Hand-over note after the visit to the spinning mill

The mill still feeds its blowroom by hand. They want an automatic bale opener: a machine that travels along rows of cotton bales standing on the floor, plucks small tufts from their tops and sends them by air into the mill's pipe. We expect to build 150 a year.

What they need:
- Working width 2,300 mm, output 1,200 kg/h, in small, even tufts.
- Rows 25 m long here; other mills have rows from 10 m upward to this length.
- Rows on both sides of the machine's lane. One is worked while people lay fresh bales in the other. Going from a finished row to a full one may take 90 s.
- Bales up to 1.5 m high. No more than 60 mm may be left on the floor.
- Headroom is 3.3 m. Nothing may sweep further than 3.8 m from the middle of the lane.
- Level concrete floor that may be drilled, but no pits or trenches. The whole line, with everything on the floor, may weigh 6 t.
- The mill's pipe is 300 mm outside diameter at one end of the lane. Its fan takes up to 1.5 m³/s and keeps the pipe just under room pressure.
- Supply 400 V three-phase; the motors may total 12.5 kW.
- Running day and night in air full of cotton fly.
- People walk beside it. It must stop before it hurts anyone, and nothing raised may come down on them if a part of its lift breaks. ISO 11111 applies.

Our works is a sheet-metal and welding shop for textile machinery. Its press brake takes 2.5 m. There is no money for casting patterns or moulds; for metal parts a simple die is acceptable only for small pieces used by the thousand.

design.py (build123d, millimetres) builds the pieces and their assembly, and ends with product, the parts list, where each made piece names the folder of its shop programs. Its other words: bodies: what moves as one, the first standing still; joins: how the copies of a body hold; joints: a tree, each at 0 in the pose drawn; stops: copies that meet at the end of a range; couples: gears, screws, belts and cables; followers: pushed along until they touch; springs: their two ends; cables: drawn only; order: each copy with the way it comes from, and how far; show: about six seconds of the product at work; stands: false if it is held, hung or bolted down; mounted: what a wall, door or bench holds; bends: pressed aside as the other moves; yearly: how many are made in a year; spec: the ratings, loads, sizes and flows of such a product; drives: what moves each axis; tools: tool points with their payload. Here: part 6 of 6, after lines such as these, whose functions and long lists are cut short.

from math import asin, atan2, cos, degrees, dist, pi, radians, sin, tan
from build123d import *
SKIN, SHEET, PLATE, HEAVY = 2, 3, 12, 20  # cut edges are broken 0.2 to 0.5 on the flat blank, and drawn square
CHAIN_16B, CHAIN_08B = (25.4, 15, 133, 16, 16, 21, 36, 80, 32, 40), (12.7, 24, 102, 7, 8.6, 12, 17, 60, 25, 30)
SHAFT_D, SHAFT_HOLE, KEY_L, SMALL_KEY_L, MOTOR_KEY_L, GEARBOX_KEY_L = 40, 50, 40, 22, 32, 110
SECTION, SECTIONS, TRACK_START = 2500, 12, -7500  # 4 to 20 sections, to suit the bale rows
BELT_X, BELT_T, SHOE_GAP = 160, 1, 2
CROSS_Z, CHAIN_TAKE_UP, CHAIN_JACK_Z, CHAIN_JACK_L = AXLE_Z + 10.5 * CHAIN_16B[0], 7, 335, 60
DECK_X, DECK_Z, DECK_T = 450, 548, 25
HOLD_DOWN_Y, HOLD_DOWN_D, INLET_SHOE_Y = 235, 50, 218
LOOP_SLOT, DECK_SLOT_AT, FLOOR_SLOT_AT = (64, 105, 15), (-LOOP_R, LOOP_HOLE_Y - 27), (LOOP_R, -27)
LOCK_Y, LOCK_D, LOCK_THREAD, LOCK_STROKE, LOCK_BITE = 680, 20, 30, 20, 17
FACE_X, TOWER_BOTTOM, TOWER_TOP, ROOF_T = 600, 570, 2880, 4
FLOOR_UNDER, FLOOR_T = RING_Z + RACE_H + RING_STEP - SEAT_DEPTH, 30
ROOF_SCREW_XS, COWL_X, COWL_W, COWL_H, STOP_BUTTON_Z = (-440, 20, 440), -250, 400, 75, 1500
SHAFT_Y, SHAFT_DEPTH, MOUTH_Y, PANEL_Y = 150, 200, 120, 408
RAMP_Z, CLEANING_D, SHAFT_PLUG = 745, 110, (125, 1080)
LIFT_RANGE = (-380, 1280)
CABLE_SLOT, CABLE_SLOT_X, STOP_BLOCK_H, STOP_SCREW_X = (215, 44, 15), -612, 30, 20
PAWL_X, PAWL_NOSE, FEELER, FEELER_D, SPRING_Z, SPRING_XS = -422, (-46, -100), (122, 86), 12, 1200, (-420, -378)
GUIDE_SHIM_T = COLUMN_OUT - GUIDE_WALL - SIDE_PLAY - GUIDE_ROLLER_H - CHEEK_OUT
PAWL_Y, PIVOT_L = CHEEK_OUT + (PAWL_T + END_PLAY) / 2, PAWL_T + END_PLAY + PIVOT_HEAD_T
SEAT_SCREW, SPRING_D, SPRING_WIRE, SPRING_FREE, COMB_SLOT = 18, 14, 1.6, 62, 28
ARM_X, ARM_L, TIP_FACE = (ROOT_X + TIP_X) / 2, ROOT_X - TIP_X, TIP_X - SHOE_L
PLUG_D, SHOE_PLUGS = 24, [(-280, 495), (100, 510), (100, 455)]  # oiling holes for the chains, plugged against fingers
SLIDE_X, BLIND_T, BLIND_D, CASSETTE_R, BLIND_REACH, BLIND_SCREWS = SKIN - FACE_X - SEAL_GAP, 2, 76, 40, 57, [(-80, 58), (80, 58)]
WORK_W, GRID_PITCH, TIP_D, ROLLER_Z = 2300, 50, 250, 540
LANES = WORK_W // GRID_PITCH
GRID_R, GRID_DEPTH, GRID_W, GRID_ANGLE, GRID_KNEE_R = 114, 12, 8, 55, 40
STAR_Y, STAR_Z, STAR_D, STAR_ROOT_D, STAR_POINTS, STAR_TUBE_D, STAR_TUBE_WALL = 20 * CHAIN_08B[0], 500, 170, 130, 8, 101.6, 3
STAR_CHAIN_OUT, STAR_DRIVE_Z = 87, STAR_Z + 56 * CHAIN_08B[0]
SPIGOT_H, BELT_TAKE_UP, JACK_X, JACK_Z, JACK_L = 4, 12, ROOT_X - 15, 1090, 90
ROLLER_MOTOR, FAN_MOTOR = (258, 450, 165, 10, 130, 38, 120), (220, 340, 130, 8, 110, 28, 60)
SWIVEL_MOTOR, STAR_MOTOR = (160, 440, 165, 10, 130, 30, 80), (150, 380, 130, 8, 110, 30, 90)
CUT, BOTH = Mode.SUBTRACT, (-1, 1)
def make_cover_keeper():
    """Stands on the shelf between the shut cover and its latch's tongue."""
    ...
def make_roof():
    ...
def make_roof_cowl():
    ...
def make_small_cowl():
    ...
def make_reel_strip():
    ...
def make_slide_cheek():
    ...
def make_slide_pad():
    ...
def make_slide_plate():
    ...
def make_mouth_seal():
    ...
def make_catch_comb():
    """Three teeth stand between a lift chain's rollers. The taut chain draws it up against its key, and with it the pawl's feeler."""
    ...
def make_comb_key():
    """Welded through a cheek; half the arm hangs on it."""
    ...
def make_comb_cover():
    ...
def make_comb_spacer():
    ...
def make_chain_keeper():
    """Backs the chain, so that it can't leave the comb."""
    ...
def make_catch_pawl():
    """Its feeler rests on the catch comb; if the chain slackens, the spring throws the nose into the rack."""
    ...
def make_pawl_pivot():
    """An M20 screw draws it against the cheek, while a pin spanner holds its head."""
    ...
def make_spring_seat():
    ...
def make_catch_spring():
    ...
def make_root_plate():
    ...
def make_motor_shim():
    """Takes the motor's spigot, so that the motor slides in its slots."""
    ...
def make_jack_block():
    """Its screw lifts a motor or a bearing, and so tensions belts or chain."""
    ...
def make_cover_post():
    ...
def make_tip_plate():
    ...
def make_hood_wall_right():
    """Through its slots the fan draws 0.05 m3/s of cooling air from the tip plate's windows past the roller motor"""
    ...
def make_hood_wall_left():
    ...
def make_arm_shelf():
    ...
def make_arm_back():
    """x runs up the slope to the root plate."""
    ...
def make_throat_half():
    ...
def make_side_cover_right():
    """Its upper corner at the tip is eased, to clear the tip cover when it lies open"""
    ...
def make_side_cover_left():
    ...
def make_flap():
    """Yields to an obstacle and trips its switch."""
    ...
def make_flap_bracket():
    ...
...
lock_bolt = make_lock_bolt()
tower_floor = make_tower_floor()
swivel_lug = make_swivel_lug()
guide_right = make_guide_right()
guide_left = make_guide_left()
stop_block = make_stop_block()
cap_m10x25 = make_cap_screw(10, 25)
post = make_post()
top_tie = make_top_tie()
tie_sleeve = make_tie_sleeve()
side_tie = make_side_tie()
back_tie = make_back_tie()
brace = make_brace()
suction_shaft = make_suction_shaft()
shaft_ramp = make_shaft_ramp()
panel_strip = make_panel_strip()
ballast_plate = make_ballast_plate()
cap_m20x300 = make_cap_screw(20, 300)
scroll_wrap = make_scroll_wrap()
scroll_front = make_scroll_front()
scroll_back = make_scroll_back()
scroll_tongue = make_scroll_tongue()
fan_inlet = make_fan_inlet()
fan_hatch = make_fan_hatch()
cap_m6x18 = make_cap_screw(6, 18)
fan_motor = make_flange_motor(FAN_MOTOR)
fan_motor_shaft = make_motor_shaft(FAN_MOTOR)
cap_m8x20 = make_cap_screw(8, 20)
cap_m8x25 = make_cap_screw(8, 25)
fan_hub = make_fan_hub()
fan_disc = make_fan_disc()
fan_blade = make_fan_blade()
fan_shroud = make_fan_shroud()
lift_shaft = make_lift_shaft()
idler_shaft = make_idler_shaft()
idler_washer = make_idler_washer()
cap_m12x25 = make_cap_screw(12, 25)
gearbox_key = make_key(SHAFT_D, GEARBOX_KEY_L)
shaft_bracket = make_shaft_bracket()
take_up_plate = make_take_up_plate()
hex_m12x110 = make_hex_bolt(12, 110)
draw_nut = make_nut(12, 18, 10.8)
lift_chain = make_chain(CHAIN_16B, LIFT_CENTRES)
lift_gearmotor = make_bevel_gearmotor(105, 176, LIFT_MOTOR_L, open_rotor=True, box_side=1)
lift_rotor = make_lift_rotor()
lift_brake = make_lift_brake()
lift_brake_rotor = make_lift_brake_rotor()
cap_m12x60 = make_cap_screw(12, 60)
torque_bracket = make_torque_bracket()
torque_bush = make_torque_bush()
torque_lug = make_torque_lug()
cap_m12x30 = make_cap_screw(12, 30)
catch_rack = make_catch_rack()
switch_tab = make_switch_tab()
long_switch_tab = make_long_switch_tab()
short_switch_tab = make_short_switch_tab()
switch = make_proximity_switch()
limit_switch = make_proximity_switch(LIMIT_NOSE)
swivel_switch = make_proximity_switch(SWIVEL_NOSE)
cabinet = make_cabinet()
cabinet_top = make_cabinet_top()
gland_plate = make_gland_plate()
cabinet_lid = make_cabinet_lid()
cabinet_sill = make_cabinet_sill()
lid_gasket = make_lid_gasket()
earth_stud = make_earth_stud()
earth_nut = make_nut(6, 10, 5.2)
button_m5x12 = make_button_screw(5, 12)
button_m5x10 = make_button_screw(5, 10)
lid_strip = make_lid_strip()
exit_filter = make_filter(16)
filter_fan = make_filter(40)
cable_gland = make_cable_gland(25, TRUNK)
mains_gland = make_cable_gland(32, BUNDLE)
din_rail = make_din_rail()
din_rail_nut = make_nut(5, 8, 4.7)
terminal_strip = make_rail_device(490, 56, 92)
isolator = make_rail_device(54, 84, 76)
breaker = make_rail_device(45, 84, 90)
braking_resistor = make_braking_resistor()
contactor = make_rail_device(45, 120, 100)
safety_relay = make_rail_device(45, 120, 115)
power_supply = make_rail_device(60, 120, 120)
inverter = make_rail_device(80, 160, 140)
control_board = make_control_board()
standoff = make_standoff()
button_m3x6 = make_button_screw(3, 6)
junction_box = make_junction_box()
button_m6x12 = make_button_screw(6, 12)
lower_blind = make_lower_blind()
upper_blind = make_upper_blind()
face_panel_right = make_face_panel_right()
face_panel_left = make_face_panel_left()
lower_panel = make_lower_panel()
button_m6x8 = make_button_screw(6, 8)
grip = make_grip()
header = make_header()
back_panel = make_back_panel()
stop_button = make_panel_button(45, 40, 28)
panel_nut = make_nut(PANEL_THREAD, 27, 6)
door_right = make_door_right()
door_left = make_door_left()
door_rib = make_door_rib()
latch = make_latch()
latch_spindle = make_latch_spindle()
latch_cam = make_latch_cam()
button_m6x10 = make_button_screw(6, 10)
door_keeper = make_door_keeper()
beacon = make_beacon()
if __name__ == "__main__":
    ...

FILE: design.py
    roof = make_roof()
    roof_cowl = make_roof_cowl()
    small_cowl = make_small_cowl()
    lift_stop = make_lift_stop()
    slide_cheek = make_slide_cheek()
    slide_pad = make_slide_pad()
    slide_plate = make_slide_plate()
    mouth_seal = make_mouth_seal()
    guide_shim = make_washer(25, 36, GUIDE_SHIM_T)
    guide_roller_stud = make_guide_roller_stud()
    guide_roller = make_guide_roller()
    comb_key = make_comb_key()
    catch_comb = make_catch_comb()
    comb_cover = make_comb_cover()
    comb_spacer = make_comb_spacer()
    chain_keeper = make_chain_keeper()
    cap_m12x45 = make_cap_screw(12, 45)
    pawl_pivot = make_pawl_pivot()
    cap_m20x50 = make_cap_screw(20, 50)
    catch_pawl = make_catch_pawl()
    feeler_pin = make_dowel(70)
    cap_m5x8 = make_cap_screw(5, 8)
    spring_seat = make_spring_seat()
    catch_spring = make_catch_spring()
    root_dowel = make_dowel(30)
    cap_m16x35 = make_cap_screw(16, 35)
    root_plate = make_root_plate()
    tip_plate = make_tip_plate()
    hood_wall_right = make_hood_wall_right()
    hood_wall_left = make_hood_wall_left()
    arm_shelf = make_arm_shelf()
    arm_back = make_arm_back()
    throat_half = make_throat_half()
    side_cover_right = make_side_cover_right()
    side_cover_left = make_side_cover_left()
    cover_keeper = make_cover_keeper()
    flap = make_flap()
    flap_bracket = make_flap_bracket()
    ultrasonic_sensor = make_panel_button(45)
    root_side_right = make_root_side_right()
    root_side_left = make_root_side_left()
    tip_side_right = make_tip_side_right()
    tip_side_left = make_tip_side_left()
    tip_face = make_tip_face()
    nose_band = make_nose_band()
    tip_lid = make_tip_lid()
    root_lid = make_root_lid()
    root_back = make_root_back()
    root_cap = make_root_cap()
    clinch_nut = make_clinch_nut()
    button_m5x8 = make_button_screw(5, 8)
    cover_post = make_cover_post()
    hex_m6x12 = make_hex_bolt(6, 12)
    tip_corner = make_tip_corner()
    shoe_pan = make_shoe_pan()
    shoe_end = make_shoe_end()
    shoe_plug = make_plug(PLUG_D, SKIN)
    cleaning_plug = make_plug(CLEANING_D, SHEET)
    light_barrier = make_light_barrier()
    reflector = make_reflector()
    belt_reel_frame = make_belt_reel_frame()
    belt_reel_drum = make_belt_reel_drum()
    hold_down_roller = make_reel_drum(BELT_X + SHEET, HOLD_DOWN_D)
    cap_m8x16 = make_cap_screw(8, 16)
    blind_reel_frame = make_blind_reel_frame()
    blind_reel_drum = make_reel_drum(SHAFT_Y - 2, BLIND_D)
    reel_strip = make_reel_strip()
    roller_core = make_roller_core()
    drive_journal = make_drive_journal()
    tip_journal = make_tip_journal()
    tooth_carrier = make_tooth_carrier()
    dog_screw = make_dog_screw()
    double_tooth = make_double_tooth()
    hex_m16x35 = make_hex_bolt(16, 35)
    roller_key = make_key(38, DRIVE_KEY[2])
    roller_motor = make_flange_motor(ROLLER_MOTOR)
    roller_motor_shaft = make_motor_shaft(ROLLER_MOTOR)
    washer_m10 = make_washer(10.5, 20, 2)
    motor_shim = make_motor_shim()
    jack_block = make_jack_block()
    hex_m12x90 = make_hex_bolt(12, JACK_L)
    hex_m12x60 = make_hex_bolt(12, CHAIN_JACK_L)
    jack_nut = make_nut(12, 18, 10.8)
    pulley = make_pulley()
    v_belt = make_v_belt()
    grid_holder = make_grid_holder()
    grid_bar = make_grid_bar()
    hex_m10x16 = make_hex_bolt(10, 16)
    star_tube = make_star_tube()
    star = make_star()
    star_journal = make_star_journal()
    housing_30 = make_bearing_housing(30)
    insert_30 = make_bearing_insert(30)
    hex_m12x25 = make_hex_bolt(12, 25)
    star_gearmotor = make_flange_motor(STAR_MOTOR)
    star_gearmotor_shaft = make_motor_shaft(STAR_MOTOR)
    cap_m8x30 = make_cap_screw(8, 30)
    star_key = make_key(30, SMALL_KEY_L)
    star_sprocket = make_sprocket(CHAIN_08B)
    star_drive_chain = make_chain(CHAIN_08B, STAR_DRIVE_Z - STAR_Z)
    star_link_chain = make_chain(CHAIN_08B, 2 * STAR_Y)
    chain_tensioner = make_chain_tensioner()
    rivet_nut_m6 = make_rivet_nut(6)
    cap_m6x10 = make_cap_screw(6, 10)
    rivet_nut_m8 = make_rivet_nut(8)
    mains_clamp = make_cable_clamp(BUNDLE)
    loop_clamp = make_cable_clamp(TRUNK)
    side_grommet = make_grommet(SHAFT_HOLE, PLATE)
    shelf_grommet = make_grommet(70, SHEET)
    loop_grommet = make_slot_grommet(*LOOP_SLOT, DECK_T)
    floor_grommet = make_slot_grommet(*LOOP_SLOT, FLOOR_T)
    cheek_grommet = make_slot_grommet(*CABLE_SLOT, HEAVY)

    assembly = Compound(children=[
        *[place * sleeper for place in places("Sleeper")],  # Sleeper
        *[place * stand_foot for place in places("Stand foot")],  # Stand foot

        *[place * floor_anchor for place in places("Floor anchor")],  # Floor anchor
        *[place * rail_web for place in places("Rail web")],  # Rail web
        *[place * rail_head for place in places("Rail head")],  # Rail head
        *[place * duct_trough for place in places("Duct trough")],  # Duct trough
        *[place * duct_cap for place in places("Duct cap")],  # Duct cap
        *[place * button_m8x12 for place in places("Duct screw")],  # Duct screw
        *[place * cable_tray for place in places("Cable tray")],  # Cable tray
        *[place * chain_guide for place in places("Chain guide")],  # Chain guide
        *[place * button_m8x12 for place in places("Tray screw")],  # Tray screw
        places("Feed box")[0] * feed_box,  # Feed box-1
        *[place * button_m8x14 for place in places("Feed box screw")],  # Feed box screw
        places("Energy chain")[0] * energy_chain,  # Energy chain-1
        places("Fixed end screw")[0] * button_m8x14,  # Fixed end screw-1
        *[place * control_stand for place in places("Control stand")],  # Control stand
        places("Main switch")[0] * main_switch,  # Main switch-1
        *[place * stop_station for place in places("Stop station")],  # Stop station
        places("Operator panel")[0] * operator_panel,  # Operator panel-1
        *[place * button_m6x12 for place in places("Stand screw")],  # Stand screw
        places("Outlet wrap")[0] * outlet_wrap,  # Outlet wrap-1
        places("Outlet top")[0] * outlet_top,  # Outlet top-1
        *[place * outlet_cheek for place in places("Outlet cheek")],  # Outlet cheek
        places("Outlet stub")[0] * outlet_stub,  # Outlet stub-1
        places("Duct end")[0] * duct_end,  # Duct end-1
        places("Near belt")[0] * near_belt,  # Near belt-1
        places("Far belt")[0] * far_belt,  # Far belt-1
        *[place * belt_clamp for place in places("Belt clamp")],  # Belt clamp
        *[place * button_m6x16 for place in places("Belt clamp screw")],  # Belt clamp screw
        *[place * clamp_strip for place in places("Clamp strip")],  # Clamp strip
        *[place * end_stop for place in places("End stop")],  # End stop
        *[place * rubber_spring for place in places("End buffer")],  # End buffer
        *[place * marker for place in places("Marker")],  # Marker
        *[place * wheel_beam for place in places("Wheel beam")],  # Wheel beam
        *[place * bearing_boss for place in places("Bearing boss")],  # Bearing boss
        *[place * chassis_side for place in places("Chassis side")],  # Chassis side
        *[place * bulkhead for place in places("Bulkhead")],  # Bulkhead
        places("Deck")[0] * deck,  # Deck-1
        places("Inlet shoe")[0] * inlet_shoe,  # Inlet shoe-1
        places("Inlet pipe")[0] * inlet_pipe,  # Inlet pipe-1
        places("Swivel seal")[0] * swivel_seal,  # Swivel seal-1
        places("Seal flange")[0] * seal_flange,  # Seal flange-1
        *[place * rail_hook for place in places("Rail hook")],  # Rail hook
        *[place * cap_m12x40 for place in places("Hook screw")],  # Hook screw
        *[place * hook_nut for place in places("Hook nut")],  # Hook nut
        places("Deck cover")[0] * deck_cover,  # Deck cover-1
        *[place * button_m8x16 for place in places("Deck screw")],  # Deck screw
        *[place * lock_jaw for place in places("Lock jaw")],  # Lock jaw
        *[place * swivel_stop for place in places("Swivel stop")],  # Swivel stop
        *[place * rubber_spring for place in places("Swivel buffer")],  # Swivel buffer
        places("Tow arm")[0] * tow_arm,  # Tow arm-1
        places("Chain moving end")[0] * chain_moving_end,  # Chain moving end-1
        *[place * button_m6x16 for place in places("Tow screw")],  # Tow screw
        *[place * guard_right for place in places("Guard right")],  # Guard right
        *[place * guard_left for place in places("Guard left")],  # Guard left
        *[place * hinge_pin_right for place in places("Guard hinge pin right")],  # Guard hinge pin right
        *[place * hinge_socket_right for place in places("Guard hinge socket right")],  # Guard hinge socket right
        *[place * hinge_pin_left for place in places("Guard hinge pin left")],  # Guard hinge pin left
        *[place * hinge_socket_left for place in places("Guard hinge socket left")],  # Guard hinge socket left
        *[place * guard_catch for place in places("Guard catch")],  # Guard catch
        *[place * rubber_spring for place in places("Guard spring")],  # Guard spring
        *[place * axle for place in places("Axle")],  # Axle
        *[place * wheel for place in places("Wheel")],  # Wheel
        *[place * key for place in places("Wheel key")],  # Wheel key
        *[place * collar for place in places("Collar")],  # Collar
        *[place * collar_set_screw for place in places("Collar set screw")],  # Collar set screw
        *[place * housing_50 for place in places("Wheel bearing")],  # Wheel bearing
        *[place * insert_50 for place in places("Wheel bearing insert")],  # Wheel bearing insert
        *[place * hex_m16x40 for place in places("Wheel bearing screw")],  # Wheel bearing screw
        places("Cross shaft")[0] * cross_shaft,  # Cross shaft-1
        *[place * key for place in places("Travel key")],  # Travel key
        *[place * housing_40 for place in places("Cross bearing")],  # Cross bearing
        *[place * insert_40 for place in places("Cross bearing insert")],  # Cross bearing insert
        *[place * hex_m12x40 for place in places("Cross bearing screw")],  # Cross bearing screw
        *[place * washer_m12 for place in places("Cross bearing washer")],  # Cross bearing washer
        *[place * insert_screw for place in places("Cross bearing set screw")],  # Cross bearing set screw
        *[place * nut_plate for place in places("Nut plate")],  # Nut plate
        *[place * sprocket for place in places("Travel sprocket")],  # Travel sprocket
        *[place * set_screw for place in places("Travel sprocket set screw")],  # Travel sprocket set screw
        *[place * travel_chain for place in places("Travel chain")],  # Travel chain
        *[place * case_back for place in places("Case back")],  # Case back
        *[place * case_lid for place in places("Case lid")],  # Case lid
        *[place * case_wall for place in places("Case wall")],  # Case wall
        *[place * case_pillar for place in places("Case pillar")],  # Case pillar
        *[place * button_m6x12 for place in places("Case screw")],  # Case screw
        *[place * button_m6x12 for place in places("Case lid screw")],  # Case lid screw
        places("Travel gearmotor")[0] * travel_gearmotor,  # Travel gearmotor-1
        places("Travel hollow shaft")[0] * hollow_shaft,  # Travel hollow shaft-1
        places("Slewing outer ring")[0] * slewing_outer_ring,  # Slewing outer ring-1
        places("Slewing inner ring")[0] * slewing_inner_ring,  # Slewing inner ring-1
        *[place * cap_m16x50 for place in places("Ring bolt")],  # Ring bolt
        *[place * tower_bolt for place in places("Tower bolt")],  # Tower bolt
        places("Motor adapter")[0] * motor_adapter,  # Motor adapter-1
        *[place * cap_m10x35 for place in places("Adapter screw")],  # Adapter screw
        places("Swivel gearmotor")[0] * swivel_gearmotor,  # Swivel gearmotor-1
        places("Swivel gearmotor shaft")[0] * swivel_gearmotor_shaft,  # Swivel gearmotor shaft-1
        *[place * cap_m10x30 for place in places("Swivel gearmotor screw")],  # Swivel gearmotor screw
        places("Pinion")[0] * pinion,  # Pinion-1
        places("Pinion washer")[0] * pinion_washer,  # Pinion washer-1
        places("Pinion screw")[0] * button_m10x20,  # Pinion screw-1
        places("Lock solenoid")[0] * lock_solenoid,  # Lock solenoid-1
        places("Lock bolt")[0] * lock_bolt,  # Lock bolt-1
        places("Tower floor")[0] * tower_floor,  # Tower floor-1
        places("Swivel lug")[0] * swivel_lug,  # Swivel lug-1
        places("Guide right")[0] * guide_right,  # Guide right-1
        places("Guide left")[0] * guide_left,  # Guide left-1
        *[place * stop_block for place in places("Stop block")],  # Stop block
        *[place * cap_m10x25 for place in places("Stop block screw")],  # Stop block screw
        *[place * post for place in places("Post")],  # Post
        *[place * top_tie for place in places("Top tie")],  # Top tie
        *[place * tie_sleeve for place in places("Tie sleeve")],  # Tie sleeve
        *[place * side_tie for place in places("Side tie")],  # Side tie
        places("Back tie")[0] * back_tie,  # Back tie-1
        *[place * brace for place in places("Brace")],  # Brace
        places("Suction shaft")[0] * suction_shaft,  # Suction shaft-1
        places("Shaft ramp")[0] * shaft_ramp,  # Shaft ramp-1
        *[place * panel_strip for place in places("Panel strip")],  # Panel strip
        *[place * ballast_plate for place in places("Ballast plate")],  # Ballast plate
        *[place * cap_m20x300 for place in places("Ballast bolt")],  # Ballast bolt
        places("Scroll wrap")[0] * scroll_wrap,  # Scroll wrap-1
        places("Scroll front")[0] * scroll_front,  # Scroll front-1
        places("Scroll back")[0] * scroll_back,  # Scroll back-1
        places("Scroll tongue")[0] * scroll_tongue,  # Scroll tongue-1
        places("Fan inlet")[0] * fan_inlet,  # Fan inlet-1
        places("Fan hatch")[0] * fan_hatch,  # Fan hatch-1
        *[place * cap_m6x18 for place in places("Hatch screw")],  # Hatch screw
        places("Fan motor")[0] * fan_motor,  # Fan motor-1
        places("Fan motor shaft")[0] * fan_motor_shaft,  # Fan motor shaft-1
        *[place * cap_m8x25 for place in places("Fan motor screw")],  # Fan motor screw
        places("Fan hub")[0] * fan_hub,  # Fan hub-1
        places("Fan set screw")[0] * set_screw,  # Fan set screw-1
        places("Fan disc")[0] * fan_disc,  # Fan disc-1
        *[place * fan_blade for place in places("Fan blade")],  # Fan blade
        places("Fan shroud")[0] * fan_shroud,  # Fan shroud-1
        places("Lift shaft")[0] * lift_shaft,  # Lift shaft-1
        places("Idler shaft")[0] * idler_shaft,  # Idler shaft-1
        *[place * idler_washer for place in places("Idler washer")],  # Idler washer
        *[place * cap_m12x25 for place in places("Idler screw with thread lock")],  # Idler screw with thread lock
        *[place * key for place in places("Lift key")],  # Lift key
        *[place * gearbox_key for place in places("Gearbox key")],  # Gearbox key
        *[place * sprocket for place in places("Lift sprocket")],  # Lift sprocket
        *[place * set_screw for place in places("Lift sprocket set screw")],  # Lift sprocket set screw
        *[place * housing_40 for place in places("Lift bearing")],  # Lift bearing
        *[place * insert_40 for place in places("Lift bearing insert")],  # Lift bearing insert
        *[place * hex_m12x30 for place in places("Lift bearing screw")],  # Lift bearing screw
        *[place * washer_m12 for place in places("Lift bearing washer")],  # Lift bearing washer
        *[place * insert_screw for place in places("Lift bearing set screw")],  # Lift bearing set screw
        *[place * shaft_bracket for place in places("Shaft bracket")],  # Shaft bracket
        *[place * take_up_plate for place in places("Take-up plate")],  # Take-up plate
        *[place * hex_m12x110 for place in places("Draw screw")],  # Draw screw
        *[place * draw_nut for place in places("Draw nut")],  # Draw nut
        *[place * lift_chain for place in places("Lift chain")],  # Lift chain
        places("Lift gearmotor")[0] * lift_gearmotor,  # Lift gearmotor-1
        places("Lift hollow shaft")[0] * hollow_shaft,  # Lift hollow shaft-1
        places("Lift rotor")[0] * lift_rotor,  # Lift rotor-1
        places("Lift brake")[0] * lift_brake,  # Lift brake-1
        places("Lift brake rotor")[0] * lift_brake_rotor,  # Lift brake rotor-1
        *[place * cap_m12x60 for place in places("Lift brake screw")],  # Lift brake screw
        *[place * torque_bracket for place in places("Torque bracket")],  # Torque bracket
        *[place * cap_m12x30 for place in places("Gearbox screw")],  # Gearbox screw
        *[place * torque_bush for place in places("Torque bush")],  # Torque bush
        *[place * cap_m16x50 for place in places("Torque bolt")],  # Torque bolt
        *[place * torque_lug for place in places("Torque lug")],  # Torque lug
        *[place * catch_rack for place in places("Catch rack")],  # Catch rack
        *[place * switch_tab for place in places("Switch tab")],  # Switch tab
        *[place * long_switch_tab for place in places("Long switch tab")],  # Long switch tab
        *[place * short_switch_tab for place in places("Short switch tab")],  # Short switch tab
        places("Marker switch")[0] * switch,  # Marker switch-1
        *[place * limit_switch for place in places("Limit switch")],  # Limit switch
        *[place * switch for place in places("Guard switch")],  # Guard switch
        *[place * switch for place in places("Flap switch")],  # Flap switch
        *[place * switch for place in places("Cover switch")],  # Cover switch
        *[place * switch for place in places("Door switch")],  # Door switch
        *[place * switch for place in places("Slack switch")],  # Slack switch
        *[place * swivel_switch for place in places("Swivel switch")],  # Swivel switch
        places("Cabinet")[0] * cabinet,  # Cabinet-1
        places("Cabinet top")[0] * cabinet_top,  # Cabinet top-1
        places("Gland plate")[0] * gland_plate,  # Gland plate-1
        places("Cabinet lid")[0] * cabinet_lid,  # Cabinet lid-1
        *[place * cabinet_sill for place in places("Cabinet sill")],  # Cabinet sill
        places("Lid gasket")[0] * lid_gasket,  # Lid gasket-1
        places("Earth stud")[0] * earth_stud,  # Earth stud-1
        places("Earth nut")[0] * earth_nut,  # Earth nut-1
        *[place * button_m8x12 for place in places("Cabinet screw")],  # Cabinet screw
        *[place * button_m5x12 for place in places("Lid screw")],  # Lid screw
        *[place * lid_strip for place in places("Lid strip")],  # Lid strip
        places("Exit filter")[0] * exit_filter,  # Exit filter-1
        places("Filter fan")[0] * filter_fan,  # Filter fan-1
        *[place * cable_gland for place in places("Cable gland")],  # Cable gland
        places("Mains gland")[0] * mains_gland,  # Mains gland-1
        *[place * din_rail for place in places("DIN rail")],  # DIN rail
        *[place * button_m5x10 for place in places("DIN rail screw")],  # DIN rail screw
        *[place * din_rail_nut for place in places("DIN rail nut")],  # DIN rail nut
        places("Braking resistor")[0] * braking_resistor,  # Braking resistor-1
        *[place * button_m5x10 for place in places("Resistor screw")],  # Resistor screw
        *[place * din_rail_nut for place in places("Resistor nut")],  # Resistor nut
        places("Terminal strip")[0] * terminal_strip,  # Terminal strip-1
        places("Isolator")[0] * isolator,  # Isolator-1
        *[place * breaker for place in places("Branch breaker")],  # Branch breaker
        *[place * breaker for place in places("Motor breaker")],  # Motor breaker
        *[place * contactor for place in places("Contactor")],  # Contactor
        places("Safety relay")[0] * safety_relay,  # Safety relay-1
        places("Power supply")[0] * power_supply,  # Power supply-1
        places("Travel inverter")[0] * inverter,  # Travel inverter-1
        places("Lift inverter")[0] * inverter,  # Lift inverter-1
        *[place * inverter for place in places("Small inverter")],  # Small inverter
        places("Control board")[0] * control_board,  # Control board-1
        *[place * standoff for place in places("Standoff")],  # Standoff
        *[place * button_m3x6 for place in places("Board screw")],  # Board screw
        *[place * junction_box for place in places("Junction box")],  # Junction box
        *[place * button_m6x12 for place in places("Box screw")],  # Box screw
        places("Lower blind")[0] * lower_blind,  # Lower blind-1
        places("Upper blind")[0] * upper_blind,  # Upper blind-1
        *[place * button_m6x12 for place in places("Blind screw")],  # Blind screw
        places("Face panel right")[0] * face_panel_right,  # Face panel right-1
        places("Face panel left")[0] * face_panel_left,  # Face panel left-1
        *[place * lower_panel for place in places("Lower panel")],  # Lower panel
        *[place * button_m6x8 for place in places("Face panel screw")],  # Face panel screw
        *[place * grip for place in places("Grip")],  # Grip
        places("Header")[0] * header,  # Header-1
        *[place * button_m6x12 for place in places("Header screw")],  # Header screw
        places("Back panel")[0] * back_panel,  # Back panel-1
        *[place * button_m6x12 for place in places("Back panel screw")],  # Back panel screw
        places("Stop button")[0] * stop_button,  # Stop button-1
        places("Stop button nut")[0] * panel_nut,  # Stop button nut-1
        places("Door right")[0] * door_right,  # Door right-1
        places("Door left")[0] * door_left,  # Door left-1
        *[place * door_rib for place in places("Door rib")],  # Door rib
        *[place * hinge_pin_right for place in places("Door hinge pin right")],  # Door hinge pin right
        *[place * hinge_socket_right for place in places("Door hinge socket right")],  # Door hinge socket right
        *[place * hinge_pin_left for place in places("Door hinge pin left")],  # Door hinge pin left
        *[place * hinge_socket_left for place in places("Door hinge socket left")],  # Door hinge socket left
        *[place * latch for place in places("Door latch")],  # Door latch
        *[place * latch_spindle for place in places("Door latch spindle")],  # Door latch spindle
        *[place * panel_nut for place in places("Door latch nut")],  # Door latch nut
        *[place * latch_cam for place in places("Door latch cam")],  # Door latch cam
        *[place * button_m6x10 for place in places("Door latch screw")],  # Door latch screw
        *[place * door_keeper for place in places("Door keeper")],  # Door keeper
        *[place * beacon for place in places("Beacon")],  # Beacon
        *[place * panel_nut for place in places("Beacon nut")],  # Beacon nut
        places("Roof")[0] * roof,  # Roof-1
        places("Roof cowl")[0] * roof_cowl,  # Roof cowl-1
        places("Small cowl")[0] * small_cowl,  # Small cowl-1
        *[place * lift_stop for place in places("Lift stop")],  # Lift stop
        *[place * button_m8x12 for place in places("Roof screw")],  # Roof screw
        *[place * slide_cheek for place in places("Slide cheek")],  # Slide cheek
        *[place * slide_pad for place in places("Slide pad")],  # Slide pad
        places("Slide plate")[0] * slide_plate,  # Slide plate-1
        places("Mouth seal")[0] * mouth_seal,  # Mouth seal-1
        *[place * guide_shim for place in places("Guide shim")],  # Guide shim
        *[place * guide_roller_stud for place in places("Guide roller stud")],  # Guide roller stud
        *[place * guide_roller for place in places("Guide roller")],  # Guide roller
        *[place * catch_comb for place in places("Catch comb")],  # Catch comb
        *[place * comb_key for place in places("Comb key")],  # Comb key
        *[place * comb_cover for place in places("Comb cover")],  # Comb cover
        *[place * cap_m8x20 for place in places("Comb screw")],  # Comb screw
        *[place * comb_spacer for place in places("Comb spacer")],  # Comb spacer
        *[place * chain_keeper for place in places("Chain keeper")],  # Chain keeper
        *[place * cap_m12x45 for place in places("Lug screw")],  # Lug screw
        *[place * pawl_pivot for place in places("Pawl pivot")],  # Pawl pivot
        *[place * cap_m20x50 for place in places("Pawl screw")],  # Pawl screw
        *[place * catch_pawl for place in places("Catch pawl")],  # Catch pawl
        *[place * feeler_pin for place in places("Feeler pin")],  # Feeler pin
        *[place * cap_m5x8 for place in places("Spring spigot")],  # Spring spigot
        *[place * spring_seat for place in places("Spring seat")],  # Spring seat
        *[place * cap_m12x40 for place in places("Seat screw")],  # Seat screw
        *[place * catch_spring for place in places("Catch spring")],  # Catch spring
        *[place * root_dowel for place in places("Root dowel")],  # Root dowel
        *[place * cap_m16x35 for place in places("Root bolt")],  # Root bolt
        places("Root plate")[0] * root_plate,  # Root plate-1
        places("Tip plate")[0] * tip_plate,  # Tip plate-1
        places("Hood wall right")[0] * hood_wall_right,  # Hood wall right-1
        places("Hood wall left")[0] * hood_wall_left,  # Hood wall left-1
        *[place * arm_shelf for place in places("Arm shelf")],  # Arm shelf
        places("Arm back")[0] * arm_back,  # Arm back-1
        *[place * throat_half for place in places("Throat half")],  # Throat half
        places("Side cover right")[0] * side_cover_right,  # Side cover right-1
        places("Side cover left")[0] * side_cover_left,  # Side cover left-1
        *[place * hinge_pin_right for place in places("Cover hinge pin right")],  # Cover hinge pin right
        *[place * hinge_socket_right for place in places("Cover hinge socket right")],  # Cover hinge socket right
        *[place * hinge_pin_left for place in places("Cover hinge pin left")],  # Cover hinge pin left
        *[place * hinge_socket_left for place in places("Cover hinge socket left")],  # Cover hinge socket left
        *[place * latch for place in places("Cover latch")],  # Cover latch
        *[place * latch_spindle for place in places("Cover latch spindle")],  # Cover latch spindle
        *[place * panel_nut for place in places("Cover latch nut")],  # Cover latch nut
        *[place * latch_cam for place in places("Cover latch cam")],  # Cover latch cam
        *[place * button_m6x10 for place in places("Cover latch screw")],  # Cover latch screw
        *[place * cover_keeper for place in places("Cover keeper")],  # Cover keeper
        *[place * flap for place in places("Flap")],  # Flap
        *[place * hinge_pin_right for place in places("Flap hinge pin right")],  # Flap hinge pin right
        *[place * hinge_socket_right for place in places("Flap hinge socket right")],  # Flap hinge socket right
        *[place * hinge_pin_left for place in places("Flap hinge pin left")],  # Flap hinge pin left
        *[place * hinge_socket_left for place in places("Flap hinge socket left")],  # Flap hinge socket left
        *[place * flap_bracket for place in places("Flap bracket")],  # Flap bracket
        *[place * rubber_spring for place in places("Flap spring")],  # Flap spring
        *[place * ultrasonic_sensor for place in places("Ultrasonic sensor")],  # Ultrasonic sensor
        *[place * panel_nut for place in places("Sensor nut")],  # Sensor nut
        places("Root side right")[0] * root_side_right,  # Root side right-1
        places("Root side left")[0] * root_side_left,  # Root side left-1
        places("Tip side right")[0] * tip_side_right,  # Tip side right-1
        places("Tip side left")[0] * tip_side_left,  # Tip side left-1
        places("Tip face")[0] * tip_face,  # Tip face-1
        places("Nose band")[0] * nose_band,  # Nose band-1
        places("Tip lid")[0] * tip_lid,  # Tip lid-1
        places("Root lid")[0] * root_lid,  # Root lid-1
        places("Root back")[0] * root_back,  # Root back-1
        places("Root cap")[0] * root_cap,  # Root cap-1
        *[place * button_m5x8 for place in places("Cap screw")],  # Cap screw
        *[place * clinch_nut for place in places("Cap nut")],  # Cap nut
        *[place * cover_post for place in places("Cover post")],  # Cover post
        *[place * hex_m6x12 for place in places("Root back screw")],  # Root back screw
        *[place * tip_corner for place in places("Tip corner")],  # Tip corner
        *[place * button_m6x12 for place in places("Root cover screw")],  # Root cover screw
        *[place * button_m6x12 for place in places("Tip cover screw")],  # Tip cover screw
        *[place * shoe_pan for place in places("Shoe pan")],  # Shoe pan
        *[place * shoe_end for place in places("Shoe end")],  # Shoe end
        *[place * shoe_plug for place in places("Shoe plug")],  # Shoe plug
        *[place * cleaning_plug for place in places("Cleaning plug")],  # Cleaning plug
        *[place * button_m6x12 for place in places("Shoe screw")],  # Shoe screw
        *[place * light_barrier for place in places("Light barrier")],  # Light barrier
        *[place * reflector for place in places("Reflector")],  # Reflector
        *[place * belt_reel_frame for place in places("Belt reel frame")],  # Belt reel frame
        *[place * belt_reel_drum for place in places("Belt reel drum")],  # Belt reel drum
        *[place * hold_down_roller for place in places("Hold-down roller")],  # Hold-down roller
        *[place * cap_m8x16 for place in places("Belt reel screw")],  # Belt reel screw
        *[place * blind_reel_frame for place in places("Blind reel frame")],  # Blind reel frame
        *[place * blind_reel_drum for place in places("Blind reel drum")],  # Blind reel drum
        *[place * button_m6x10 for place in places("Blind reel screw")],  # Blind reel screw
        *[place * reel_strip for place in places("Reel strip")],  # Reel strip
        places("Roller core")[0] * roller_core,  # Roller core-1
        places("Drive journal")[0] * drive_journal,  # Drive journal-1
        places("Tip journal")[0] * tip_journal,  # Tip journal-1
        *[place * tooth_carrier for place in places("Tooth carrier")],  # Tooth carrier
        *[place * dog_screw for place in places("Carrier set screw")],  # Carrier set screw
        *[place * double_tooth for place in places("Double tooth")],  # Double tooth
        *[place * button_m6x12 for place in places("Tooth screw")],  # Tooth screw
        *[place * housing_50 for place in places("Roller bearing")],  # Roller bearing
        *[place * insert_50 for place in places("Roller bearing insert")],  # Roller bearing insert
        *[place * hex_m16x35 for place in places("Roller bearing screw")],  # Roller bearing screw
        places("Roller key")[0] * roller_key,  # Roller key-1
        places("Roller motor")[0] * roller_motor,  # Roller motor-1
        places("Roller motor shaft")[0] * roller_motor_shaft,  # Roller motor shaft-1
        *[place * cap_m10x35 for place in places("Roller motor screw")],  # Roller motor screw
        *[place * washer_m10 for place in places("Roller motor washer")],  # Roller motor washer
        places("Motor shim")[0] * motor_shim,  # Motor shim-1
        *[place * jack_block for place in places("Jack block")],  # Jack block
        places("Jack screw")[0] * hex_m12x90,  # Jack screw-1
        *[place * hex_m12x60 for place in places("Chain jack screw")],  # Chain jack screw
        *[place * jack_nut for place in places("Jack nut")],  # Jack nut
        *[place * pulley for place in places("Pulley")],  # Pulley
        *[place * set_screw for place in places("Pulley set screw")],  # Pulley set screw
        *[place * v_belt for place in places("V-belt")],  # V-belt
        *[place * grid_holder for place in places("Grid holder")],  # Grid holder
        *[place * grid_bar for place in places("Grid bar")],  # Grid bar
        *[place * hex_m10x16 for place in places("Grid screw")],  # Grid screw
        *[place * washer_m10 for place in places("Grid washer")],  # Grid washer
        *[place * star_tube for place in places("Star tube")],  # Star tube
        *[place * star for place in places("Star")],  # Star
        *[place * star_journal for place in places("Star journal")],  # Star journal
        *[place * housing_30 for place in places("Star bearing")],  # Star bearing
        *[place * insert_30 for place in places("Star bearing insert")],  # Star bearing insert
        *[place * hex_m12x25 for place in places("Star bearing screw")],  # Star bearing screw
        places("Star gearmotor")[0] * star_gearmotor,  # Star gearmotor-1
        places("Star gearmotor shaft")[0] * star_gearmotor_shaft,  # Star gearmotor shaft-1
        *[place * cap_m8x30 for place in places("Star gearmotor screw")],  # Star gearmotor screw
        *[place * star_key for place in places("Star key")],  # Star key
        *[place * star_sprocket for place in places("Star sprocket")],  # Star sprocket
        *[place * set_screw for place in places("Star sprocket set screw")],  # Star sprocket set screw
        places("Star drive chain")[0] * star_drive_chain,  # Star drive chain-1
        places("Star link chain")[0] * star_link_chain,  # Star link chain-1
        *[place * chain_tensioner for place in places("Chain tensioner")],  # Chain tensioner
        *[place * cap_m8x16 for place in places("Tensioner screw")],  # Tensioner screw
        *[place * rivet_nut_m6 for place in places("Hinge stop nut")],  # Hinge stop nut
        *[place * cap_m6x10 for place in places("Hinge stop screw")],  # Hinge stop screw
        *[place * rivet_nut_m6 for place in places("Post nut")],  # Post nut
        *[place * rivet_nut_m6 for place in places("Blind nut")],  # Blind nut
        *[place * rivet_nut_m8 for place in places("Roof nut")],  # Roof nut
        *[place * rivet_nut_m8 for place in places("Cabinet nut")],  # Cabinet nut
        *[place * button_m8x10 for place in places("Earth screw")],  # Earth screw
        places("Mains clamp")[0] * mains_clamp,  # Mains clamp-1
        *[place * loop_clamp for place in places("Loop clamp")],  # Loop clamp
        *[place * side_grommet for place in places("Side grommet")],  # Side grommet
        *[place * shelf_grommet for place in places("Shelf grommet")],  # Shelf grommet
        places("Loop grommet")[0] * loop_grommet,  # Loop grommet-1
        places("Floor grommet")[0] * floor_grommet,  # Floor grommet-1
        *[place * cheek_grommet for place in places("Cheek grommet")],  # Cheek grommet
    ])

product = {
    "name": "Automatic bale opener",
    "yearly": 150,

    "pieces": PIECES,
    "bodies": BODIES,
    "joins": JOINS,
    "joints": JOINTS,
    "couples": COUPLES,
    "drives": DRIVES,
    "stops": [{"joint": "travel", "at": TRAVEL_RANGE[0], "between": ["Rail hook-1", "End buffer-2"]}, {"joint": "travel", "at": TRAVEL_RANGE[1], "between": ["Rail hook-3", "End buffer-3"]},
              *[{"joint": "swivel", "at": end, "between": ["Swivel lug-1", f"Swivel buffer-{k}"]} for k, end in enumerate((0, -180), 1)],
              *[{"joint": f"chain slack{tag}", "at": COMB_SLOT, "between": [f"Catch comb-{k}", f"Comb key-{k}"]} for k, (_, tag) in enumerate(CATCHES, 1)],
              *[{"joint": COVERS[s], "at": COVER_OPEN, "between": [f"Side cover {hand}-1", "Arm back-1"]} for s, hand in zip(BOTH, HANDS)],
              *[{"joint": "lift", "at": end, "between": ["Slide cheek-1", f"Lift stop-{k}"]} for end, k in zip(LIFT_RANGE, (1, 3))]],
    "followers": [{"joint": f"drop catch{tag}", "between": [f"Feeler pin-{k}", f"Catch comb-{k}"], "toward": 1} for k, (_, tag) in enumerate(CATCHES, 1)],
    "springs": [{"copy": f"Catch spring-{k}", "from": ["arm", [SPRING_XS[1], s * PAWL_Y, SPRING_Z]], "to": [f"pawl{tag}", [SPRING_XS[0], s * PAWL_Y, SPRING_Z]]}
                for k, (s, tag) in enumerate(CATCHES, 1)],
    "bends": [*[[f"Flap spring-{k}", f"Flap-{k}"] for k in (1, 2)], *[[f"Guard spring-{k + 1}", f"Guard {HANDS[k % 2]}-{k // 2 + 1}"] for k in range(4)]],
    # The bales rest on the floor: the arm carries only the tufts in its hood
    "tools": [{"on": f"Grid bar-{LANES // 2 + 1}", "at": [ARM_X, 0, ROLLER_Z - GRID_R - GRID_DEPTH / 2], "payload_kg": 1}],
    # Rails: 400 V three-phase, 32 A, from the mill by the padlockable main switch, feed box, energy chain, chassis box and swivel loop (6 mm2) to the isolator;
    #        24 V, 5 A, from the power supply, for the board, panel, safety relay, contactor coils, lock, lamps, filter fan and sensors; 5 V on the board.
    # Travel 0.75 kW 2 A, swivel 0.37 kW 1.2 A, lift 1.5 kW 3.5 A, retaining rollers 0.37 kW 1.2 A: an inverter each; the first three also work a brake and read an encoder.
    # Each inverter and the power supply has a 6.3 A breaker. Lowering returns 420 W at most, for 33 s, to the lift inverter's braking resistor.
    # Take-off roller 5.5 kW 11 A with its brake: motor breaker 1, reversing contactors 3 and 4. Fan 4 kW 8 A: motor breaker 2, contactor 5.
    # Energy chain: mains in four sheathed, highly flexible single cores of 6 mm2 (no load needs a neutral); control 12 x 0.5 (24 V, bus, two stop channels, reset).
    # Swivel loop: mains likewise; travel motor 4G1 + 2 x 0.75 for its brake, screened; control 18 x 0.25 (24 V, bus, two stop channels, reset, travel encoder).
    # Hanging loop: one hybrid cable, 4G1.5 and 4G0.75 for the two arm motors, 2 x 0.75 for the brake and 8 x 0.25 (24 V, bus, two stop channels).
    # Limit and swivel switches and the lock's two contacts are inputs of the board; lock, lamps and contactor coils are its outputs.
    # The marker switch, and the light barriers and ultrasonic sensors that find the bales, report by the bus.
    # Stop button, both stop stations, the panel's terminals for the area guard and the guard, flap, door, cover and slack switches lie hard-wired in series in both channels
    # of the safety relay, which drops main contactors 1 and 2: all brakes apply until the panel's reset is pressed.
    # The swivel creeps onto its buffer by its encoder; its brake is lifted before the bolt is drawn, and nothing travels until the bolt reports locked.
    # Air: the fan draws 1.3 m3/s at 1.4 kPa through grid, hood, throat and shaft; the mill's pipe keeps the duct just under room pressure, which holds its belts down.
    "cables": CABLES,
    "order": ORDER,
    "show": [{"move": lifted(900), "seconds": 1.2},
             {"move": {**travelled(-2500), "take-off roller": 2880, "retaining roller 1": 1685, "fan": 2880}, "seconds": 2, "steady": True},
             {"move": {**lifted(LIFT_RANGE[1]), "lock": LOCK_STROKE}, "seconds": 0.6},
             {"move": {"swivel": -180}, "seconds": 1.8},
             {"move": {**lifted(600), "lock": 0}, "seconds": 0.8},
             {"move": {**travelled(0), "take-off roller": 5760, "retaining roller 1": 3370, "fan": 5760}, "seconds": 2, "steady": True}],
    "stands": False,
    "mounted": names("Sleeper") + names("Stand foot") + names("Floor anchor"),
    "spec": {"grams": 2800000 + 88 * SECTIONS * SECTION, "volts": 400, "watts": 12500, "size": [None, None, TOWER_TOP + COWL_H]},
}
